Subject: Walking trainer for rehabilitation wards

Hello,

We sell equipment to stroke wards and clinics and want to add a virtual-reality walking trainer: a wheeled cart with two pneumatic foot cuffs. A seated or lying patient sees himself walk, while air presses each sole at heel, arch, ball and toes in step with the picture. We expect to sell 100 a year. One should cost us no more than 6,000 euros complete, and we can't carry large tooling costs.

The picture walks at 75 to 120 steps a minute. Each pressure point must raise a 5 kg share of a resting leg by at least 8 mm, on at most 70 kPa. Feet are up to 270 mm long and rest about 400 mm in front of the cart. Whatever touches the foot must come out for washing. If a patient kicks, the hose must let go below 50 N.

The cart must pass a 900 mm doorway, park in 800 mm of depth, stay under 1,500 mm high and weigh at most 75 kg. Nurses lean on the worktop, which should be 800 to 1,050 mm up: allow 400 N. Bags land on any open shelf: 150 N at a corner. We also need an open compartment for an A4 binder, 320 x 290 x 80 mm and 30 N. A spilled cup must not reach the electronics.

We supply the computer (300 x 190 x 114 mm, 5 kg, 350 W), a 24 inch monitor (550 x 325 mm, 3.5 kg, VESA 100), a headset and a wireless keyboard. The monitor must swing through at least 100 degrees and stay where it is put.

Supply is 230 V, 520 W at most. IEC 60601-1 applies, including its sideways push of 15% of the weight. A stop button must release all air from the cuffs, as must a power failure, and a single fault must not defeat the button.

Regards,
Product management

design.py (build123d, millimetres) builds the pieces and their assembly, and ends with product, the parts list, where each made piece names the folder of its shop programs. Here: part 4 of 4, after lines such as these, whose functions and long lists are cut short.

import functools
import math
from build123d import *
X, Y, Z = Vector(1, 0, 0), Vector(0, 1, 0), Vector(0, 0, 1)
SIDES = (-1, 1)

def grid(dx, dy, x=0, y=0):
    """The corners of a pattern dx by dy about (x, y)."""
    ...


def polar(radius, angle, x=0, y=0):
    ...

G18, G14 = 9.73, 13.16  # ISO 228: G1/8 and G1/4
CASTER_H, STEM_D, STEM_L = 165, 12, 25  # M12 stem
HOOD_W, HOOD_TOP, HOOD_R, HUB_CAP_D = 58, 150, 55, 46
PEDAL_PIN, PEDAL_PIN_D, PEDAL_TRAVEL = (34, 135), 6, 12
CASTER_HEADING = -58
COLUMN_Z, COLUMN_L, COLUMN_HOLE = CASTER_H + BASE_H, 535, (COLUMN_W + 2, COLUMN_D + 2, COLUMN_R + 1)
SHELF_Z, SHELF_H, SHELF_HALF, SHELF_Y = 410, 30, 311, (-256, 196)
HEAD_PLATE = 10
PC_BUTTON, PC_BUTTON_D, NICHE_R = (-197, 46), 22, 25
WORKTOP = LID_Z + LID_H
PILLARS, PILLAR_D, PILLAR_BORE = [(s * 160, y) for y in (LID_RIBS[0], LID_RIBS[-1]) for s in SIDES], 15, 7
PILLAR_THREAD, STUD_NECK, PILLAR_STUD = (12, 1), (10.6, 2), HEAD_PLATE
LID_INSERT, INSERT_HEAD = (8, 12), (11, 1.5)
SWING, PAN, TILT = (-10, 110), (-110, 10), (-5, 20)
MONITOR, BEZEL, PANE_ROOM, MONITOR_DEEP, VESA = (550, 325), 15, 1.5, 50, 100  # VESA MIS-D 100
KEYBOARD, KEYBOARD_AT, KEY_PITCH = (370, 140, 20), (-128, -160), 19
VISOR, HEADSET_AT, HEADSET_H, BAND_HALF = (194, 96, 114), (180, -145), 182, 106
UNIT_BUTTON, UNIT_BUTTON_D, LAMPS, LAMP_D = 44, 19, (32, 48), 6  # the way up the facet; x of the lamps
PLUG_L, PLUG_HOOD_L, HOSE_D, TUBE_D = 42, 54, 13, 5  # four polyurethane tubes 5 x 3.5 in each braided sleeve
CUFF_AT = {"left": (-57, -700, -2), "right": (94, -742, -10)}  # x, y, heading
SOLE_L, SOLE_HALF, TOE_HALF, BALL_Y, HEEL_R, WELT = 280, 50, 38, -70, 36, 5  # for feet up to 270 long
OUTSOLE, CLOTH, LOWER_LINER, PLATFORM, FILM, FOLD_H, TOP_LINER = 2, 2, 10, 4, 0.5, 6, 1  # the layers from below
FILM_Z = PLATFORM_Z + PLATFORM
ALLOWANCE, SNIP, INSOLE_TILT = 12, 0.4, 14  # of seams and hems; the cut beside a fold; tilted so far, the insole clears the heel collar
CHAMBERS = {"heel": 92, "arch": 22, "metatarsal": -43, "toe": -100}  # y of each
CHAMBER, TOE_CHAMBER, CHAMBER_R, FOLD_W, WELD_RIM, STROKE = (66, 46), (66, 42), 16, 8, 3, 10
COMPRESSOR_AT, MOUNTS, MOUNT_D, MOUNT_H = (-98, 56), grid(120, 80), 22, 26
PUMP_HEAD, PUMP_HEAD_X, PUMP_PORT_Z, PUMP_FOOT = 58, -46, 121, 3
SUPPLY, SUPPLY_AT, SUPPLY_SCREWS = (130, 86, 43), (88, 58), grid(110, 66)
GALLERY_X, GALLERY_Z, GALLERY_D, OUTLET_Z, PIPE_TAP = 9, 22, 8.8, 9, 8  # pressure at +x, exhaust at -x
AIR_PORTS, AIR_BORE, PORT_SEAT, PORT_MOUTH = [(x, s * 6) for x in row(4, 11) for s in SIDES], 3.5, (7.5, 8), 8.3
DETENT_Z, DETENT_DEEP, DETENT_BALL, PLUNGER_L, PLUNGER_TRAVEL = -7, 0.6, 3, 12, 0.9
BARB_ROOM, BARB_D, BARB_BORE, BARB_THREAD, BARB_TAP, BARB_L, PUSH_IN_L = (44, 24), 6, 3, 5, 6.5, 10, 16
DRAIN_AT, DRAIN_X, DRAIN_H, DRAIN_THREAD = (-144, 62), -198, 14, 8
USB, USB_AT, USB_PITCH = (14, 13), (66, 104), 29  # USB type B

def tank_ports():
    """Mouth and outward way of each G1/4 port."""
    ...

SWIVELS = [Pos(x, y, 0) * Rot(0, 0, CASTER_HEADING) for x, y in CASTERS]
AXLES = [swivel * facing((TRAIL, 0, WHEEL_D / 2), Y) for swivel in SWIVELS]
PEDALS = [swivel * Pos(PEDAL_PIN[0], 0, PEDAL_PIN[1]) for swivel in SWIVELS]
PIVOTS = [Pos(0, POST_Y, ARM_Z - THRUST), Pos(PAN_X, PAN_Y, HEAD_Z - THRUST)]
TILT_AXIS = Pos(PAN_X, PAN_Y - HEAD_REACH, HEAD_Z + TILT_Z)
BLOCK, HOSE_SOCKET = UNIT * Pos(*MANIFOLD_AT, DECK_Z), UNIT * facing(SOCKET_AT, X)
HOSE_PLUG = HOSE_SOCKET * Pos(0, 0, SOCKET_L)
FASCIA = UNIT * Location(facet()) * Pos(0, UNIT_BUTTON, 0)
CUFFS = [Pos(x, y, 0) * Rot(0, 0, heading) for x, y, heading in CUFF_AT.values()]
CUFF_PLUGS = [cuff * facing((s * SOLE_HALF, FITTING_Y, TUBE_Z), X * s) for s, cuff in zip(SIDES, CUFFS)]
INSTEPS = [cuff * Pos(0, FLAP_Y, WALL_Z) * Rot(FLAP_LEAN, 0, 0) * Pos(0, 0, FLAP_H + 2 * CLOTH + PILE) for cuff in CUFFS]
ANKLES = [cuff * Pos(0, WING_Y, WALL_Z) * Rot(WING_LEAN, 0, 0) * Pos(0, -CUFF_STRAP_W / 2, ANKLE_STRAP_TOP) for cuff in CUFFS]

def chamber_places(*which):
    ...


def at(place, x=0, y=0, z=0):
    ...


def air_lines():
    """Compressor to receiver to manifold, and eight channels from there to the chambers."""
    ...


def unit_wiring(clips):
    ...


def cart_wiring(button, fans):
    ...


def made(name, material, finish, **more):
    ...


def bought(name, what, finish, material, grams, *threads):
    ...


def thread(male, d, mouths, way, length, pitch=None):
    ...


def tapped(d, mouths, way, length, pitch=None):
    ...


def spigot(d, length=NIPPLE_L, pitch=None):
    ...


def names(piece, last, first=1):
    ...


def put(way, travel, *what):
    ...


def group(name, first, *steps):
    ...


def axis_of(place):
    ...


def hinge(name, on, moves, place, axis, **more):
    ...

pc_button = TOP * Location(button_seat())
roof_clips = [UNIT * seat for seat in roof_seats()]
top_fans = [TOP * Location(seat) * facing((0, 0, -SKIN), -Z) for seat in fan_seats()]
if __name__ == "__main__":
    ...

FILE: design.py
    WHITE, PAINT, BLACK, DARK, ZINC, BEIGE = "#f0eff3 plastic", "#ebeaec paint", "black plastic", "#3d3c49 plastic", "zinc steel", "#dcb896 fabric"
    CASTER, DISPLAY, GOGGLES = "medical castor 125 mm with total-lock brake, ball bearings, M12 stem", "24 inch monitor 230 V 20 W, VESA 100", "VR headset 90 Hz with cameras and earphones"
    CORNERS = ("front left", "front right", "rear left", "rear right")
    # Each chamber: its joint, its top, its pad, the number of its cuff, and its place.
    STROKES = [(f"{foot} {name}", *((f"Toe chamber-{n}", f"Toe pad-{n}") if name == "toe" else (f"Chamber-{3 * n - 2 + k}", f"Pad-{3 * n - 2 + k}")), n, chamber_places(name)[n - 1])
               for n, foot in enumerate(CUFF_AT, 1) for k, name in enumerate(CHAMBERS)]
    STRAPS = {1: "Open strap-1", 2: "Closed strap-1"}

    def thrust(joint, kpa):
        """Newtons on a chamber's area, taken to the middle of its fold."""
        w, length = TOE_CHAMBER if joint.endswith("toe") else CHAMBER
        return round(((w - FOLD_W) * (length - FOLD_W) - (4 - math.pi) * (CHAMBER_R - FOLD_W / 2) ** 2) * kpa / 1000)

    def cuff_steps(n):
        """The shoe is sewn before anything stiff goes in. The insole goes in toe first, and comes out the same way for washing."""
        cuff, out = CUFFS[n - 1], axis_of(CUFF_PLUGS[n - 1])
        across, heel = cuff.x_axis.direction, cuff.y_axis.direction
        return [
            group(f"fitting {n}", f"Cuff fitting-{n}", put(-out, 20, names("Barb", 8 * n + 12, 8 * n + 9)), put(out, 20, f"Magnet-{2 * n - 1}")),
            group(f"insole {n}", f"Bladder film-{n}", put(-Z, 20, names("Bladder port", 4 * n, 4 * n - 3)), *[put(Z, 20, top) for _, top, _, m, _ in STROKES if m == n],
                  put(Z, 20, [pad for _, _, pad, m, _ in STROKES if m == n]), put(-Z, 30, f"Platform-{n}"), put(-Z, 30, f"Lower liner-{n}"),
                  put(-Z, 30, f"@fitting {n}"), put(Z, 20, names("Fitting screw", 2 * n, 2 * n - 1)), put(Z, 30, f"Top liner-{n}")),
            group(f"cuff plug {n}", f"Cuff plug-{n}", put(-out, 20, names("Port nipple", 4 * n + 8, 4 * n + 5), f"Magnet-{2 * n}"),
                  put(-out, 20, names("Port seal", 4 * n + 8, 4 * n + 5)), put(out, 20, names("Barb", 8 * n + 16, 8 * n + 13))),
            group(f"cuff {n}", f"Wrap-{n}", put(-heel, 300, f"Heel collar-{n}"), put(-heel, 100, f"Toe band-{n}"), put(-heel, 100, f"Vamp-{n}"),
                  put(axis_of(INSTEPS[n - 1]), 100, STRAPS[n]),
                  *[put(axis_of(ANKLES[n - 1]), 120, tab) for tab in names("Ankle strap", 2 * n, 2 * n - 1)], put(-Z, 20, f"Outsole-{n}"),
                  put((cuff * Rot(INSOLE_TILT, 0, 0)).y_axis.direction, 300, f"@insole {n}")
                  | {"turn": {"at": list(at(cuff, 0, -SOLE_L / 2, FILM_Z)), "axis": list(across), "angle": INSOLE_TILT}},
                  put(out, 70, f"@cuff plug {n}")),
            put(-Y, 200, f"@cuff {n}"),
        ]

    def pivot_steps(n, link):
        return [put(Z, 60, name) for name in (f"Thrust washer-{2 * n - 1}", link, f"Thrust washer-{2 * n}", f"Pivot shim-{n}", f"Pivot spring-{n}", f"Pivot sleeve-{n}", f"Pivot screw-{n}")]

    def fan_steps(n):
        inward = axis_of(top_fans[n - 1])
        return [put(inward, 40, f"Computer fan-{n}"), put(-inward, 50, names("Rear fan screw", 4 * n, 4 * n - 3)), put(inward, 20, names("Rear fan nut", 4 * n, 4 * n - 3))]

    def gait():
        """Heel to toe on the left, then on the right: each chamber fills as the one before it vents."""
        joints = [stroke[0] for stroke in STROKES]
        return [{"move": {joint: STROKE, joints[k - 1]: 0}, "seconds": 0.2} for k, joint in enumerate(joints)]

    product = {
        "name": "ReviVR walking trainer with pneumatic foot cuffs",
        "yearly": 100,
        "pieces": {
            **made("Base", "aluminium A356", PAINT),
            **made("Column", "aluminium 6063-T6", "#c4c3c5 paint"),
            **made("Shelf tray", "steel DC01", "#8b8a8d paint"),
            **made("Shelf bearer", "steel DC01", "#8b8a8d paint"),
            **made("Shelf skin", "ABS V0", WHITE),
            **made("Cubby", "steel DC01", PAINT),
            **made("Cubby back", "steel DC01", PAINT),
            **made("Carrier", "galvanised steel S350GD", ZINC),
            **made("Head plate", "aluminium 6061-T6", "aluminium", threads=tapped(PILLAR_THREAD[0], PILLARS, Z, HEAD_PLATE, PILLAR_THREAD[1])),
            **made("Tub", "ABS V0", WHITE),
            **made("Lid", "ABS V0", WHITE),
            **made("Right hook", "mild steel S235", PAINT),
            **made("Left hook", "mild steel S235", PAINT),
            **made("Intake seal", "foam", "dark grey foam"),
            **made("Post collar", "rubber EPDM", "#e4e3e6 rubber"),
            **made("Lid rib", "ABS V0", WHITE),
            **made("Lid spar", "ABS V0", WHITE),
            **made("Lid boss", "ABS", WHITE),
            **made("Lid pillar", "aluminium 6061-T6", "aluminium", threads=thread(True, PILLAR_THREAD[0], [(0, 0, -PILLAR_STUD)], Z, PILLAR_STUD - STUD_NECK[1], PILLAR_THREAD[1])),
            **made("Post foot", "mild steel S235", "black paint"),
            **made("Post", "mild steel S235", "black paint"),
            **made("Post cap", "mild steel S235", "black paint"),
            **made("Arm", "aluminium 6061-T6", "#202023 anodised"),
            **made("Tilt head", "aluminium 6061-T6", "#202023 anodised"),
            **made("Pivot sleeve", "stainless steel 303", "stainless steel"),
            **made("Vesa bracket", "mild steel S235", "black paint"),
            **made("Plinth", "ABS V0", WHITE),
            **made("Front shell", "ABS V0", WHITE),
            **made("Rear shell", "ABS V0", WHITE),
            **made("Seam strip", "ABS V0", WHITE),
            **made("Shell block", "ABS", WHITE),
            **made("Chassis", "galvanised steel DX51D", ZINC),
            **made("Floor rib", "galvanised steel DX51D", ZINC),
            **made("Foot pillar", "aluminium 6061-T6", "aluminium"),
            **made("Strap pad", "rubber EPDM", "black rubber"),
            **made("Tank band", "galvanised steel DX51D", ZINC),
            **made("Acoustic mat", "foam", "dark grey foam"),
            **made("Upright", "galvanised steel DX51D", ZINC),
            **made("Deck", "galvanised steel DX51D", ZINC),
            **made("Manifold", "aluminium 6061-T6", "anodised aluminium"),
            **made("Valve gasket", "rubber NBR", "black rubber"),
            **made("Control board", "FR4", "green plastic"),
            **made("Hose socket", "aluminium 6061-T6", "#202023 anodised"),
            **made("Hose plug", "aluminium 6061-T6", "#202023 anodised"),
            **made("Port nipple", "brass C360", "brass"),
            **made("Key pin", "stainless steel 303", "stainless steel"),
            **made("Plug hood", "acetal (POM)", BLACK),
            **made("Outsole", "foam", "#cfb49c foam"),
            **made("Lower liner", "foam", "#d6b89c foam"),
            **made("Cuff fitting", "aluminium 6061-T6", "#202023 anodised"),
            **made("Cuff plug", "aluminium 6061-T6", "#202023 anodised"),
            **made("Platform", "ABS", "white plastic"),
            # The bladders are soft PVC film: their tops are drawn hot, and their seams welded by radio frequency.
            **made("Bladder film", "PVC", "#7fa6c9 plastic"),
            **made("Chamber", "PVC", "#7fa6c9 plastic", flexible=True),
            **made("Toe chamber", "PVC", "#7fa6c9 plastic", flexible=True),
            **made("Pad", "rubber EPDM", "#b98f68 rubber"),
            **made("Toe pad", "rubber EPDM", "#b98f68 rubber"),
            **made("Top liner", "fabric", "#c9a27f fabric"),
            **made("Wrap", "fabric", BEIGE),
            **made("Toe band", "fabric", BEIGE),
            **made("Vamp", "fabric", BEIGE),
            **made("Heel collar", "foam", "#e3cabb fabric"),
            **made("Open strap", "fabric", BEIGE),
            **made("Closed strap", "fabric", BEIGE),
            **made("Ankle strap", "fabric", "#e3cabb fabric"),
            **bought("Caster stem", CASTER, DARK, "steel", 150, thread(True, STEM_D, [(0, 0, CASTER_H)], Z, STEM_L)),
            **bought("Caster hood", CASTER, "#d3cfe6 plastic", "PA6-GF30", 300),
            **bought("Caster axle", CASTER, DARK, "steel", 50),
            **bought("Caster wheel", CASTER, "#454452 rubber", "PA6", 280),
            **bought("Caster pedal", CASTER, DARK, "PA6-GF30", 50),
            **bought("Column grommet", "grommet, hole 16, bore 10, wall 3", "black rubber", "rubber", 2),
            **bought("Grommet", "grommet, hole 32, bore 26, wall 2", "black rubber", "rubber", 4),
            **bought("Cable clip", "P-clip 14 mm for an M4 screw", BLACK, "PA6", 2),
            **bought("Lead clip", "P-clip 6 mm for an M6 screw", BLACK, "PA6", 1),
            **bought("Roof clip", "ABS cable-tie mount 19 x 19 with its tie", "white plastic", "ABS", 1),
            **bought("Pivot bush", "wrapped plain bush 20 x 23 x 20, PTFE on steel, ISO 3547", "bronze", "steel", 15),
            **bought("Friction washer", "nylon washer DIN 9021, 8.4 x 24 x 2", BLACK, "PA6", 1),
            **bought("Pivot shim", "hardened thrust washer AS 2035, 20 x 35 x 1", "steel", "steel", 5),
            **bought("Pivot spring", "disc spring washer DIN 2093 C 40, 40 x 20.4 x 1, free height 2.3", "blackened steel", "spring steel", 7),
            # The tilt nut is set a quarter turn past contact: 1200 N, which holds 4 N m against the monitor's 2.5.
            **bought("Disc spring", "disc spring washer DIN 2093 A 16, 16 x 8.2 x 0.9, free height 1.25", "blackened steel", "spring steel", 1),
            **bought("Slot nut", "T-slot nut M6, slot 8", ZINC, "steel", 12, tapped(6, [(0, 0, -1.5)], -Z, 7.5)),
            **bought("Lid insert", "headed heat-set insert M6 x 12, knurled, head 11 x 1.5", "brass", "brass", 3, tapped(6, [(0, 0, 0)], Z, LID_INSERT[1])),
            **bought("Transformer", "enclosed medical isolating transformer 230 V 660 VA with C14 inlet, two-pole switch and fuses", PAINT, "steel", 6500),
            **bought("Outlet box", "medical outlet strip 230 V 10 A, three IEC outlets and earth terminal", "#bdbbbd plastic", "PC V0", 700),
            **bought("Computer", "small computer with graphics card and mounting lugs, 230 V 350 W", "dark grey paint", "steel", 5000),
            **bought("Computer fan", "fan 92 x 25, 12 V 4 W, 110 m3/h, 65 Pa", BLACK, "PBT-GF30", 100),
            **bought("Unit fan", "fan 120 x 25, 24 V 3 W", BLACK, "PBT-GF30", 150),
            **bought("Computer button", "push button 22 mm with green ring light, 5 V", "#1f6b55 plastic", "stainless steel", 30, spigot(PC_BUTTON_D, 16, 1)),
            **bought("Computer button nut", "panel nut M22 x 1", "nickel", "brass", 5, tapped(PC_BUTTON_D, [(0, 0, 0)], Z, 3, 1)),
            **bought("Stop button", "latching push button 19 mm, two positively opening break contacts, 24 V 3 A", "#4a4a50 paint", "stainless steel", 25, spigot(UNIT_BUTTON_D, 16, 1)),
            **bought("Stop button nut", "panel nut M19 x 1", "nickel", "brass", 4, tapped(UNIT_BUTTON_D, [(0, 0, 0)], Z, 3, 1)),
            **bought("Lamp", "LED indicator 6 mm, green, 2 V 10 mA", "#9fe8cf plastic", "PC", 1, spigot(LAMP_D, 10, 0.5)),
            **bought("Lamp nut", "panel nut M6 x 0.5", "nickel", "brass", 1, tapped(LAMP_D, [(0, 0, 0)], Z, 3, 0.5)),
            **bought("Monitor", DISPLAY, "#2f2e36 plastic", "ABS", 2400, tapped(4, [(x, 0, z) for x, z in grid(VESA, VESA)], -Y, 10)),
            **bought("Screen", DISPLAY, "#28384a plastic", "glass", 1100),
            **bought("Keyboard", "wireless keyboard with touch pad and its own cells", "#34333b plastic", "ABS", 400),
            **bought("Visor", GOGGLES, "#1c2c63 plastic", "PC-ABS", 450),
            **bought("Headband", GOGGLES, "#17171c plastic", "PC-ABS", 330),
            **bought("Camera", GOGGLES, BLACK, "PC", 5),
            **bought("Mains plug", "moulded IEC 60320 cord end, 250 V 10 A", BLACK, "PVC", 25),
            **bought("Data plug", "moulded USB or video cord end", BLACK, "PVC", 8),
            **bought("Receiver", "aluminium air receiver 2 L, 10 bar, five G1/4 ports", "aluminium", "aluminium", 560, *[tapped(G14, [mouth], -way, 12) for mouth, way in tank_ports().values()]),
            **bought("Check valve", "elbow check valve G1/4, push-in 6 mm", "nickel", "brass", 35, spigot(G14)),
            **bought("Relief valve", "relief valve G1/4, 80 kPa", "brass", "brass", 45, spigot(G14)),
            **bought("Pressure sensor", "pressure transducer G1/4, 0 to 100 kPa, 5 V", "stainless steel", "stainless steel", 55, spigot(G14)),
            **bought("Cuff pressure sensor", "miniature pressure transducer G1/8, 0 to 100 kPa, 5 V", "stainless steel", "stainless steel", 25, spigot(G18)),
            **bought("Drain fitting", "bored-through tube fitting G1/4, 6 mm", "nickel", "brass", 18, spigot(G14)),
            **bought("Drain cock", "bulkhead drain cock G1/4, push-in elbow 6 mm", "brass", "brass", 36, spigot(G14, DRAIN_THREAD)),
            **bought("Drain nut", "bulkhead nut G1/4", "brass", "brass", 5, tapped(G14, [(0, 0, 0)], Z, 5)),
            **bought("Control valve", "proportional pressure valve G1/4, 10 to 70 kPa, 24 V 6 W", "dark grey paint", "aluminium", 180, spigot(G14)),
            **bought("Compressor", "oil-free rocking-piston compressor 24 V 96 W, 1800 to 3000 rpm, 40 L/min at 70 kPa", "#8d9298 paint", "aluminium", 2600,
                     tapped(G18, [(PUMP_HEAD_X, -PUMP_HEAD / 2, PUMP_PORT_Z)], Y, PIPE_TAP), tapped(G18, [(PUMP_HEAD_X + PUMP_HEAD / 2, 0, PUMP_PORT_Z)], -X, PIPE_TAP)),
            **bought("Spring mount", "captive coil-spring vibration isolator 22 x 30 free, 1.5 N/mm, snubbed 3 mm each way, M4 male and female", ZINC, "steel", 16,
                     tapped(4, [(0, 0, 0)], Z, 6), thread(True, 4, [(0, 0, MOUNT_H)], Z, 10)),
            **bought("Delivery fitting", "push-in fitting G1/8, 6 mm", "nickel", "brass", 10, spigot(G18)),
            **bought("Outlet fitting", "push-in fitting G1/8, 5 mm", "nickel", "brass", 9, spigot(G18)),
            **bought("Vent valve", "direct-acting 3/2 solenoid valve G1/8 on a swivel nipple, push-in 6 mm, 24 V 5 W, orifice 4 mm, shuts and vents when off", "dark grey paint", "aluminium", 130, spigot(G18)),
            **bought("Silencer", "sintered exhaust silencer G1/8", "bronze", "bronze", 10, spigot(G18)),
            **bought("Intake filter", "intake filter G1/8", BLACK, "PA6", 20, spigot(G18)),
            **bought("Solenoid valve", "direct-acting 3/2 solenoid valve 24 V 2.4 W, orifice 3 mm, vents when off", DARK, "PBT-GF30", 70),
            **bought("Barb", "barbed fitting M6 with seal, bore 3, for 5 x 3.5 tube", "nickel", "brass", 2, spigot(BARB_D, BARB_THREAD)),
            **bought("Ball plunger", "spring plunger M5 x 12 with 3 mm ball, 8 to 14 N, with thread lock", "stainless steel", "stainless steel", 1, thread(True, 5, [(0, 0, PLUNGER_TRAVEL)], Z, PLUNGER_L)),
            **bought("Hose ferrule", "crimp ferrule for a 13 mm sleeve", "nickel", "brass", 3),
            **bought("Bladder port", "weld-on PVC elbow port, barbed, bore 3, for 5 x 3.5 tube", "clear", "PVC", 1),
            **bought("Power supply", "enclosed medical power supply 230 V to 24 V 200 W", "aluminium", "aluminium", 600, tapped(4, SUPPLY_SCREWS, Z, 6)),
            **bought("Mains inlet", "IEC 60320 C14 inlet with two-pole switch and 5 x 20 fuses, 250 V", BLACK, "PA6 V0", 40),
            **bought("Usb socket", "panel socket USB type B with lead", BLACK, "PVC", 15, tapped(3, [(s * USB_PITCH / 2, 0, 0) for s in SIDES], -Z, 6)),
            **bought("Earth lug", "ring terminal M4", "tin", "copper", 1),
            **{name: {"bought": size} for size, uses in {
                "ISO4762 M8x35": ["Base screw"], "ISO4762 M8x30": ["Column screw"], "ISO4762 M8x55": ["Pivot screw"],
                "ISO4762 M6x20": ["Post screw"], "ISO4762 M8x90": ["Tilt screw"], "ISO4762 M5x10": ["Stop screw"], "ISO10642 M3x10": ["Fitting screw"],
                "ISO4762 M3x16": ["Valve screw"], "ISO4762 M3x12": ["Socket screw"], "TAPPING 2.9x19": ["Hood screw"],
                "ISO7380 M6x10": ["Slot screw"], "ISO7380 M6x12": ["Pillar screw", "Head plate screw"], "ISO7380 M6x20": ["Unit screw"],
                "ISO4762 M6x140": ["Lid screw"], "ISO7380 M5x12": ["Computer screw"], "ISO7380 M4x6": ["Floor screw"], "ISO7380 M4x10": ["Tub screw", "Monitor screw"],
                "ISO7380 M4x8": ["Plinth screw", "Shell screw", "Chassis screw", "Deck screw", "Manifold screw", "Clip screw"],
                "ISO7380 M4x30": ["Fan screw"], "ISO7380 M4x35": ["Rear fan screw"], "ISO7380 M3x6": ["Panel screw", "Board screw"],
                "ISO10511 M4": ["Mount nut", "Earth nut", "Rear fan nut"], "ISO7040 M5": ["Cubby nut"], "ISO7040 M8": ["Tilt nut"],
                "CLINCH M4": ["Carrier nut", "Chassis nut", "Deck nut"], "CLINCH M3": ["Inlet nut", "Socket nut"],
                "STUD M5x12": ["Cubby stud"], "STUD M4x12": ["Earth stud"], "STANDOFF M3x8": ["Standoff"], "STANDOFF M4x14": ["Plinth standoff"],
                "INSERT M4x8": ["Block insert"],
                "NYLON M20": ["Thrust washer"], "ISO7089 M8": ["Tilt washer"],
                "ISO2338 8x16": ["Stop pin"], "ORING 5x1.5": ["Port seal"], "MAGNET 7x5": ["Magnet"],
            }.items() for name in uses},
        },
        "bodies": {
            "cart": ["Base-1"],
            **{f"{corner} fork": [f"Caster hood-{k}", f"Caster axle-{k}"] for k, corner in enumerate(CORNERS, 1)},
            **{f"{corner} wheel": [f"Caster wheel-{k}"] for k, corner in enumerate(CORNERS, 1)},
            **{f"{corner} pedal": [f"Caster pedal-{k}"] for k, corner in enumerate(CORNERS, 1)},
            "arm": ["Arm-1", "Pivot bush-1", "Cable clip-1", "Clip screw-1", "Pivot sleeve-2", "Pivot screw-2", "Thrust washer-3", "Thrust washer-4", "Pivot shim-2", "Pivot spring-2"],
            "head": ["Tilt head-1", "Pivot bush-2", "Stop pin-2", "Stop screw-1"],
            "monitor": ["Monitor-1", "Screen-1", "Vesa bracket-1", *names("Monitor screw", 4), *names("Friction washer", 2), *names("Tilt washer", 2),
                        "Disc spring-1", "Tilt screw-1", "Tilt nut-1", "Mains plug-6", "Data plug-5"],
            "keyboard": ["Keyboard-1"],
            "headset": ["Visor-1", "Headband-1", *names("Camera", 2)],
            **{f"{joint} pad": [pad] for joint, _, pad, _, _ in STROKES},
        },
        "joins": [
            *[[name, host, kind] for pieces, host, kind in (
                (names("Column grommet", 2), "Column-1", "snap"), (names("Grommet", 2), "Carrier-1", "snap"), (names("Grommet", 4, 3), "Post-1", "snap"),
                (names("Cubby stud", 4), "Shelf tray-1", "press"), (["Cubby back-1"], "Cubby-1", "weld"), (["Post foot-1", "Post cap-1"], "Post-1", "weld"),
                ([*names("Carrier nut", 8), "Earth stud-2"], "Carrier-1", "press"), (["Intake seal-1"], "Carrier-1", "glue"),
                ([*names("Lid boss", 4), *names("Lid rib", 4), *names("Lid spar", 2)], "Lid-1", "glue"), (names("Lid boss", 2), "Lid rib-1", "glue"), (names("Lid boss", 4, 3), "Lid rib-4", "glue"),
                *[([*names("Lid rib", 4), f"Lid boss-{k}", f"Lid boss-{k + 2}"], f"Lid spar-{k}", "glue") for k in (1, 2)],
                (["Post collar-1"], "Post-1", "press"), (["Stop pin-1"], "Post cap-1", "press"), (["Pivot bush-1"], "Arm-1", "press"), (["Pivot bush-2", "Stop pin-2"], "Tilt head-1", "press"),
                (["Seam strip-1", "Shell block-1", *names("Roof clip", 2)], "Front shell-1", "glue"), (["Seam strip-1"], "Rear shell-1", "glue"),
                (["Floor rib-1"], "Chassis-1", "weld"), (names("Block insert", 2), "Shell block-1", "press"),
                ([*names("Chassis nut", 16), *names("Inlet nut", 2), *names("Standoff", 6), *names("Plinth standoff", 2), "Earth stud-1"], "Chassis-1", "press"),
                ([*names("Strap pad", 2), "Acoustic mat-1"], "Chassis-1", "glue"), (names("Deck nut", 2), "Deck-1", "press"), (names("Socket nut", 2), "Upright-1", "press"),
                ([*names("Key pin", 2), *names("Port nipple", 8)], "Hose plug-1", "press"), *[(names("Port nipple", 4 * n + 8, 4 * n + 5), f"Cuff plug-{n}", "press") for n in STRAPS],
                (names("Mains plug", 3), "Outlet box-1", "press"), (["Mains plug-4", *names("Data plug", 3)], "Computer-1", "press"),
                (["Mains plug-5"], "Mains inlet-1", "press"), (["Data plug-4"], "Usb socket-1", "press"), (["Mains plug-6", "Data plug-5"], "Monitor-1", "press"),
            ) for name in pieces],
            *[[f"Key pin-{k}", f"Ball plunger-{k}", "snap"] for k in (1, 2)],
            *[[f"Lid insert-{k}", f"Lid boss-{k}", "press"] for k in range(1, 5)],

            *[[f"{a}-{n}", f"{b}-{n}", kind] for n in STRAPS for a, b, kind in (
                ("Outsole", "Wrap", "glue"), ("Lower liner", "Wrap", "rests"), ("Platform", "Lower liner", "glue"), ("Bladder film", "Platform", "glue"),
                ("Top liner", "Platform", "press"), ("Toe band", "Wrap", "sew"), ("Vamp", "Toe band", "sew"), ("Heel collar", "Wrap", "sew"))],
            *[[pad, top, "glue"] for _, top, pad, _, _ in STROKES],
            *[[f"Magnet-{2 * n - k}", f"{host}-{n}", "glue"] for n in STRAPS for k, host in enumerate(("Cuff plug", "Cuff fitting"))],
            *[[*names("Magnet", 2 * n, 2 * n - 1), "magnet"] for n in STRAPS],
            # Each strap is sewn at its root, and its free end holds by hook and loop
            *[[strap, f"Wrap-{n}", "sew"] for n, strap in STRAPS.items()],
            *[[tab, f"Wrap-{n}", "sew"] for n in STRAPS for tab in names("Ankle strap", 2 * n, 2 * n - 1)],
            *[[name, f"Bladder film-{n}", "weld"] for k, (_, top, _, n, _) in enumerate(STROKES, 1) for name in (top, f"Bladder port-{k}")],
        ],
        "joints": [
            *[hinge(f"{corner} swivel", "cart", f"{corner} fork", swivel * Pos(0, 0, HOOD_TOP), Z) for corner, swivel in zip(CORNERS, SWIVELS)],
            *[hinge(f"{corner} wheel", f"{corner} fork", f"{corner} wheel", axle, axis_of(axle)) for corner, axle in zip(CORNERS, AXLES)],
            *[hinge(f"{corner} brake", f"{corner} fork", f"{corner} pedal", pedal, pedal.y_axis.direction, range=[0, PEDAL_TRAVEL], holds_by=[f"Caster pedal-{k}", f"Caster hood-{k}"])
              for k, (corner, pedal) in enumerate(zip(CORNERS, PEDALS), 1)],
            hinge("swing", "cart", "arm", PIVOTS[0], Z, range=SWING, holds_by=["Thrust washer-2", "Arm-1"]),
            hinge("pan", "arm", "head", PIVOTS[1], Z, range=PAN, holds_by=["Thrust washer-4", "Tilt head-1"]),
            hinge("tilt", "head", "monitor", TILT_AXIS, -X, range=TILT, holds_by=["Friction washer-1", "Tilt head-1"]),
            # Keyboard and headset only lie on the worktop, and are picked up in any direction
            *[{"name": f"take {body}", "type": "slide", "on": "cart", "moves": body, "at": [*place, WORKTOP], "axis": list(axis), "range": [0, 500], "loose": True}
              for body, place, axis in (("keyboard", KEYBOARD_AT, -Y), ("headset", HEADSET_AT, X))],
            # A pad rises on its chamber's rolling fold, without a guide, and can also lean to meet the foot
            *[{"name": joint, "type": "slide", "on": "cart", "moves": f"{joint} pad", "at": list(at(place, z=1.5 * FILM)), "axis": list(Z), "range": [0, STROKE], "flexes": top, "holds_by": "load"}
              for joint, top, _, _, place in STROKES],
        ],
        "stops": [
            *[{"joint": joint, "at": end, "between": pair} for joint, ends, pair in (
                ("swing", SWING, ["Arm-1", "Stop pin-1"]), ("pan", PAN, ["Stop pin-2", "Arm-1"]), ("tilt", TILT, ["Vesa bracket-1", "Stop screw-1"])) for end in ends],
            *[{"joint": f"{corner} brake", "at": end, "between": [f"Caster pedal-{k}", f"Caster {part}-{k}"]}
              for k, corner in enumerate(CORNERS, 1) for end, part in ((0, "hood"), (PEDAL_TRAVEL, "wheel"))],
        ],
        # The strapped-in foot ends a stroke; without it the fold is taut at about 14 mm. The cover stretches over each pad that rises.
        "bends": [[f"Top liner-{n}", pad] for _, _, pad, n, _ in STROKES],
        # Rated at 50 kPa, peak at 70; a chamber fills in 0.11 s. It vents in 0.11 s under its rated load, and with the cover's pull in up to 0.18 s under a quarter of it.
        "drives": [{"joint": joint, "by": [top, pad], "rated": thrust(joint, 50), "peak": thrust(joint, 70), "speed": 50, "brake": False} for joint, top, pad, _, _ in STROKES],
        "tools": [{"on": pad, "at": list(at(place, z=FOLD_H)), "payload_kg": 5} for _, _, pad, _, place in STROKES],  # a seated patient's foot and shank
        "rolls": {"along": [*polar(1, CASTER_HEADING + 180), 0], "wheels": [[f"{corner} wheel", f"Caster wheel-{k}"] for k, corner in enumerate(CORNERS, 1)]},
        # Rails
        #   230 V, 2.8 A: fused, switched C14 inlet and isolating transformer, up the column to the outlet box; from there a cord each to
        #     computer, monitor and the unit's fused inlet. Carrier and chassis have an earth stud each.
        #   24 V, 8.3 A: the unit's supply, by a 1.5 mm2 pair to the board (J1) and its slow 6.3 A fuse. It feeds the fan (J5), relay coils and 5 V converter.
        #   24 V drive rail, 5.3 A: behind relays K2 and K1 in series. Each of the stop button's two contacts holds one coil, by a four-core lead on a plug
        #     that fits nowhere else (J3); K1's coil also runs through a transistor that the processor holds on.
        #     Either contact, the watchdog or power loss drops the rail: the compressor stops and the valves' springs vent all chambers.
        #     The vent valve hangs on the rail itself (J9), without a driver: it vents the manifold even if a chamber valve sticks open.
        #     The processor reads contact 1 and the rail behind each relay. It closes K1 only on a start command, after it has seen both channels
        #     open and close together since power came on; a stuck contact, shorted lead or welded relay so locks the unit out.
        #   5 V, 0.5 A: processor, the sensors of the receiver (J6) and of the cuffs' gallery (J10), lamps (J7), and the USB bridge to the computer (J8).
        #     The gallery's sensor closes the control valve's loop; at 5 kPa over the set pressure the processor drops K1.
        #   12 V and 5 V from the computer: its two fans, its button, and the headset's lead.
        # Drivers
        #   Compressor, 4 A: MOSFET Q1 with flyback diode, J2; it runs at 30 Hz, its slowest, or stands. Control valve, 0.25 A: MOSFET Q2, J4.
        #   Eight chamber valves, 0.1 A each: MOSFETs Q11 to Q18 with flyback diodes, J11 to J18.
        # Plugs: only leads of one pin-out share a housing.
        #   JST VH: compressor 2 pins, supply 3. XH: valves 2, sensors 3. PH: fan 2, USB 3, lamps 4. Micro-Fit: the stop button.
        "cables": air_lines() + unit_wiring(roof_clips) + cart_wiring(pc_button, top_fans),
        # Pivot screws, and the unit's screws between metal pieces, go in with thread locker; pipe threads with sealant. The pivot screws take 25 N m, the lid screws 4.
        "order": [
            {"put": ["Base-1"]},
            *[put(-Z, 60, [f"Caster {part}-{k}" for part in ("stem", "hood", "axle", "wheel", "pedal")]) for k in range(1, 5)],
            put(Z, 40, "Column-1"), put(-Z, 90, names("Base screw", 4)), put(Y, 20, names("Column grommet", 2)),
            *[put(Z, COLUMN_L + 20, names("Slot nut", k + 1, k)) for k in (1, 3, 15, 17, 5, 7, 11, 13, 9)], put(Z, COLUMN_L, "Slot nut-19"),
            put(Y, 200, "Transformer-1"), put(Y, 150, names("Slot screw", 4)),
            group("shelf", "Shelf tray-1", put(Z, 20, names("Cubby stud", 4))),
            put(-Y, 100, "@shelf"), put(-Y, 350, names("Slot screw", 10, 9)), put(Y, 60, "Shelf bearer-1"), put(Y, 60, names("Slot screw", 18, 15)), put(Z, 420, "Shelf skin-1"),
            group("receiver", "Receiver-1", put(Z, 30, "Check valve-1", "Relief valve-1", "Pressure sensor-1"), put(-X, 30, "Drain fitting-1"), put(X, 30, "Control valve-1")),
            group("pump", "Compressor-1", put(-Y, 30, "Delivery fitting-1"), put(X, 120, "Intake filter-1")),
            group("manifold", "Manifold-1", put(Z, 20, "Valve gasket-1"), put(Z, 20, names("Solenoid valve", 8)), put(Z, 70, names("Valve screw", 16)),
                  put(X, 20, names("Outlet fitting", 8)), put(-Y, 20, "Silencer-1", "Vent valve-1"), put(Y, 20, "Cuff pressure sensor-1", "Silencer-2")),
            group("deck", "Deck-1", put(-X, 20, names("Deck nut", 2)), put(Z, 20, "@manifold"), put(-Z, 130, names("Manifold screw", 4))),
            group("socket", "Hose socket-1", put(-X, 20, names("Barb", 8)), put(Y, 20, names("Ball plunger", 2))),
            group("upright", "Upright-1", put(-X, 60, names("Socket nut", 2))),
            group("block", "Shell block-1", put(-Z, 20, names("Block insert", 2))),
            group("shell", "Front shell-1", put(Y, 160, "@block"), put(axis_of(FASCIA), 50, "Stop button-1", names("Lamp", 2)),
                  put(-axis_of(FASCIA), 180, "Stop button nut-1", names("Lamp nut", 2)), put(-Z, 240, names("Roof clip", 2)), put(Y, 40, "Seam strip-1"), put(Y, 40, "Rear shell-1")),
            group("unit", "Chassis-1", put(-Z, 20, "Floor rib-1"), put(-Z, 20, names("Chassis nut", 8)), put(-Y, 20, names("Chassis nut", 12, 9), names("Inlet nut", 2)),
                  put(Y, 20, names("Chassis nut", 16, 13), names("Standoff", 6), "Earth stud-1"),
                  put(-Z, 20, names("Foot pillar", 4)), put(Z, 30, names("Pillar screw", 4), names("Plinth standoff", 2)),
                  put(-Y, 30, "Unit fan-1", "Control board-1", "Usb socket-1", "Drain cock-1", "Earth lug-1"), put(-Y, 40, names("Fan screw", 4), names("Board screw", 6), "Earth nut-1"),
                  put(Y, 40, "Mains inlet-1", "Drain nut-1"), put(Y, 20, names("Panel screw", 4)),
                  put(Z, 220, "Power supply-1", "Acoustic mat-1", names("Spring mount", 4), names("Strap pad", 2)), put(-Z, 40, names("Floor screw", 8)),
                  put(Z, 200, "@pump"), put(Z, 200, names("Mount nut", 4)),
                  put(Z, 200, "@receiver"), put(Z, 200, names("Tank band", 2)), put(Z, 200, "@upright"), put(Z, 200, names("Chassis screw", 4), names("Chassis screw", 8, 7)),
                  {"put": ["@deck"], "path": [[-3, 0, 0], [0, 0, 210]]}, put(Z, 210, names("Chassis screw", 6, 5)), put(X, 20, names("Deck screw", 2)),
                  put(X, 30, "@socket"), put(X, 30, names("Socket screw", 2)),
                  put(-Z, 50, "Plinth-1"), put(-Z, 30, names("Plinth screw", 2)),
                  {"put": ["@shell"], "path": [[0, 4.5, 0], [0, 0, 260]]}, put(-Z, 40, names("Shell screw", 2)), put(Y, 20, names("Shell screw", 6, 3))),
            group("cubby", "Cubby-1", put(Y, 60, "Cubby back-1")),
            {"put": ["@cubby"], "path": [[0, 0, -27], [600, 0, 0]]}, put(-Z, 60, names("Cubby nut", 4)), put(-Y, 350, names("Slot screw", 14, 11)),
            put(Y, 60, "Outlet box-1"), put(Y, 80, names("Slot screw", 8, 5)),
            put(-Y, 40, "Lead clip-1"), put(-Y, 40, "Slot screw-19"),
            group("housing", "Carrier-1", put(Z, 30, names("Carrier nut", 8), "Intake seal-1"), put(-Z, 30, "Earth stud-2", names("Grommet", 2)),
                  put(-Z, 20, "Head plate-1"), put(Z, 30, names("Head plate screw", 2)), put(-Z, 170, "Tub-1"), put(-Z, 30, "Right hook-1", "Left hook-1"),
                  put(-Z, 30, names("Tub screw", 8)), *fan_steps(1), *fan_steps(2), put(axis_of(pc_button), 60, "Computer button-1"),
                  {"put": ["Computer button nut-1"], "path": [list(axis_of(pc_button) * -40), [0, 0, 130]]}),
            put(Z, 60, "@housing"), put(Z, 170, names("Column screw", 4), "Earth lug-2"), put(Z, 170, "Earth nut-2"),
            group("post", "Post-1", put(-Z, 20, "Post foot-1"), put(Z, 20, "Post cap-1"), put(Z, 20, "Stop pin-1"), put(-Y, 20, "Grommet-3")),
            put(Z, 170, "@post"), put(Z, 170, names("Post screw", 4), "Computer-1"), put(Z, 170, names("Computer screw", 4), names("Lid pillar", 4)),
            *[{"put": [name], "path": [[0, 40, 0], [0, 0, 120]]} for name in (*names("Data plug", 3), "Mains plug-4")],
            group("lid", "Lid-1", *[put(-Z, 60, names(*some)) for some in (("Lid rib", 4), ("Lid spar", 2), ("Lid boss", 4), ("Lid insert", 4))]),
            {"put": ["@lid"], "path": [[0, 0, 25], [0, -500, 0]]}, put(-Z, 160, names("Lid screw", 4)), put(Z, 220, "Post collar-1"), put(-Y, 20, "Grommet-4"),
            group("arm", "Arm-1", put(Z, 30, "Pivot bush-1")), *pivot_steps(1, "@arm"),
            group("head", "Tilt head-1", put(-Z, 30, "Pivot bush-2", "Stop pin-2")), *pivot_steps(2, "@head"),
            group("monitor", ["Monitor-1", "Screen-1"], put(Y, 20, "Vesa bracket-1"), put(Y, 60, names("Monitor screw", 4), "Mains plug-6", "Data plug-5")),
            put(-Y, 80, "@monitor"), put(Z, 200, names("Friction washer", 2)), put(-X, 280, "Tilt washer-1"), put(-X, 320, "Tilt screw-1"),
            *[put(X, 280, name) for name in ("Disc spring-1", "Tilt washer-2", "Tilt nut-1")], put(-X, 280, "Stop screw-1"),
            put(-Z, 40, "Cable clip-1"), put(-Z, 40, "Clip screw-1"),
            {"put": ["@unit"], "path": [[0, 0, 5], [0, -420, 0]]}, put(-Z, 60, names("Unit screw", 4)),
            put(-Z, 40, names("Mains plug", 3)), put(Y, 220, "Mains plug-5", "Data plug-4"),
            group("hood", "Plug hood-1", put(-X, 60, names("Hose ferrule", 2))),
            group("plug", "Hose plug-1", put(-X, 20, names("Key pin", 2), names("Port nipple", 8)), put(-X, 20, names("Port seal", 8)), put(X, 20, names("Barb", 16, 9)),
                  put(X, 30, "@hood"), put(-X, 60, names("Hood screw", 2))),
            put(X, 40, "@plug"),
            *cuff_steps(1), *cuff_steps(2),
            put(-Y, 200, "Keyboard-1"), put(X, 300, "Visor-1", "Headband-1", names("Camera", 2)),
        ],
        "show": [
            {"move": {"front left brake": PEDAL_TRAVEL, "front right brake": PEDAL_TRAVEL, "swing": -8, "pan": -20, "tilt": 12}, "seconds": 0.8},
            {"light": True, "seconds": 0.2},
            *gait(), *gait(), *gait(),
            {"move": {"right toe": 0, "swing": 0, "pan": 0, "tilt": 0}, "seconds": 0.6},
        ],
        # Someone may lean on the worktop. Against a side push on the monitor the cart bears the sign ISO 7010 P017, but a sign stops no fall:
        # the push of 15% is missed until the base is wider
        "carries": [{"on": ["Lid-1"], "newtons": 400}, {"on": ["Cubby-1"], "newtons": 30}],
        "spec": {"grams": 57000, "size": [None, None, 1310], "volts": 230, "watts": 520, "mates": [["Vesa bracket-1", "VESA 100"]],
                 # A palm near the worktop's edge, and a bag on the shelf's rear corner.
                 "loads": [{"on": "Lid-1", "newtons": 400, "way": list(-Z), "at": [235, -10, WORKTOP]}, {"on": "Shelf skin-1", "newtons": 150, "way": list(-Z), "at": [265, 160, SHELF_Z]}],
                 "flows": [{"of": "air", "bar": 0.7, "in": list(at(HOSE_SOCKET, *AIR_PORTS[0], 2 - BARB_L)), "out": list(at(HOSE_PLUG, *AIR_PORTS[0], PLUG_L + BARB_L - 2)), "bore": 2.8}]},
    }
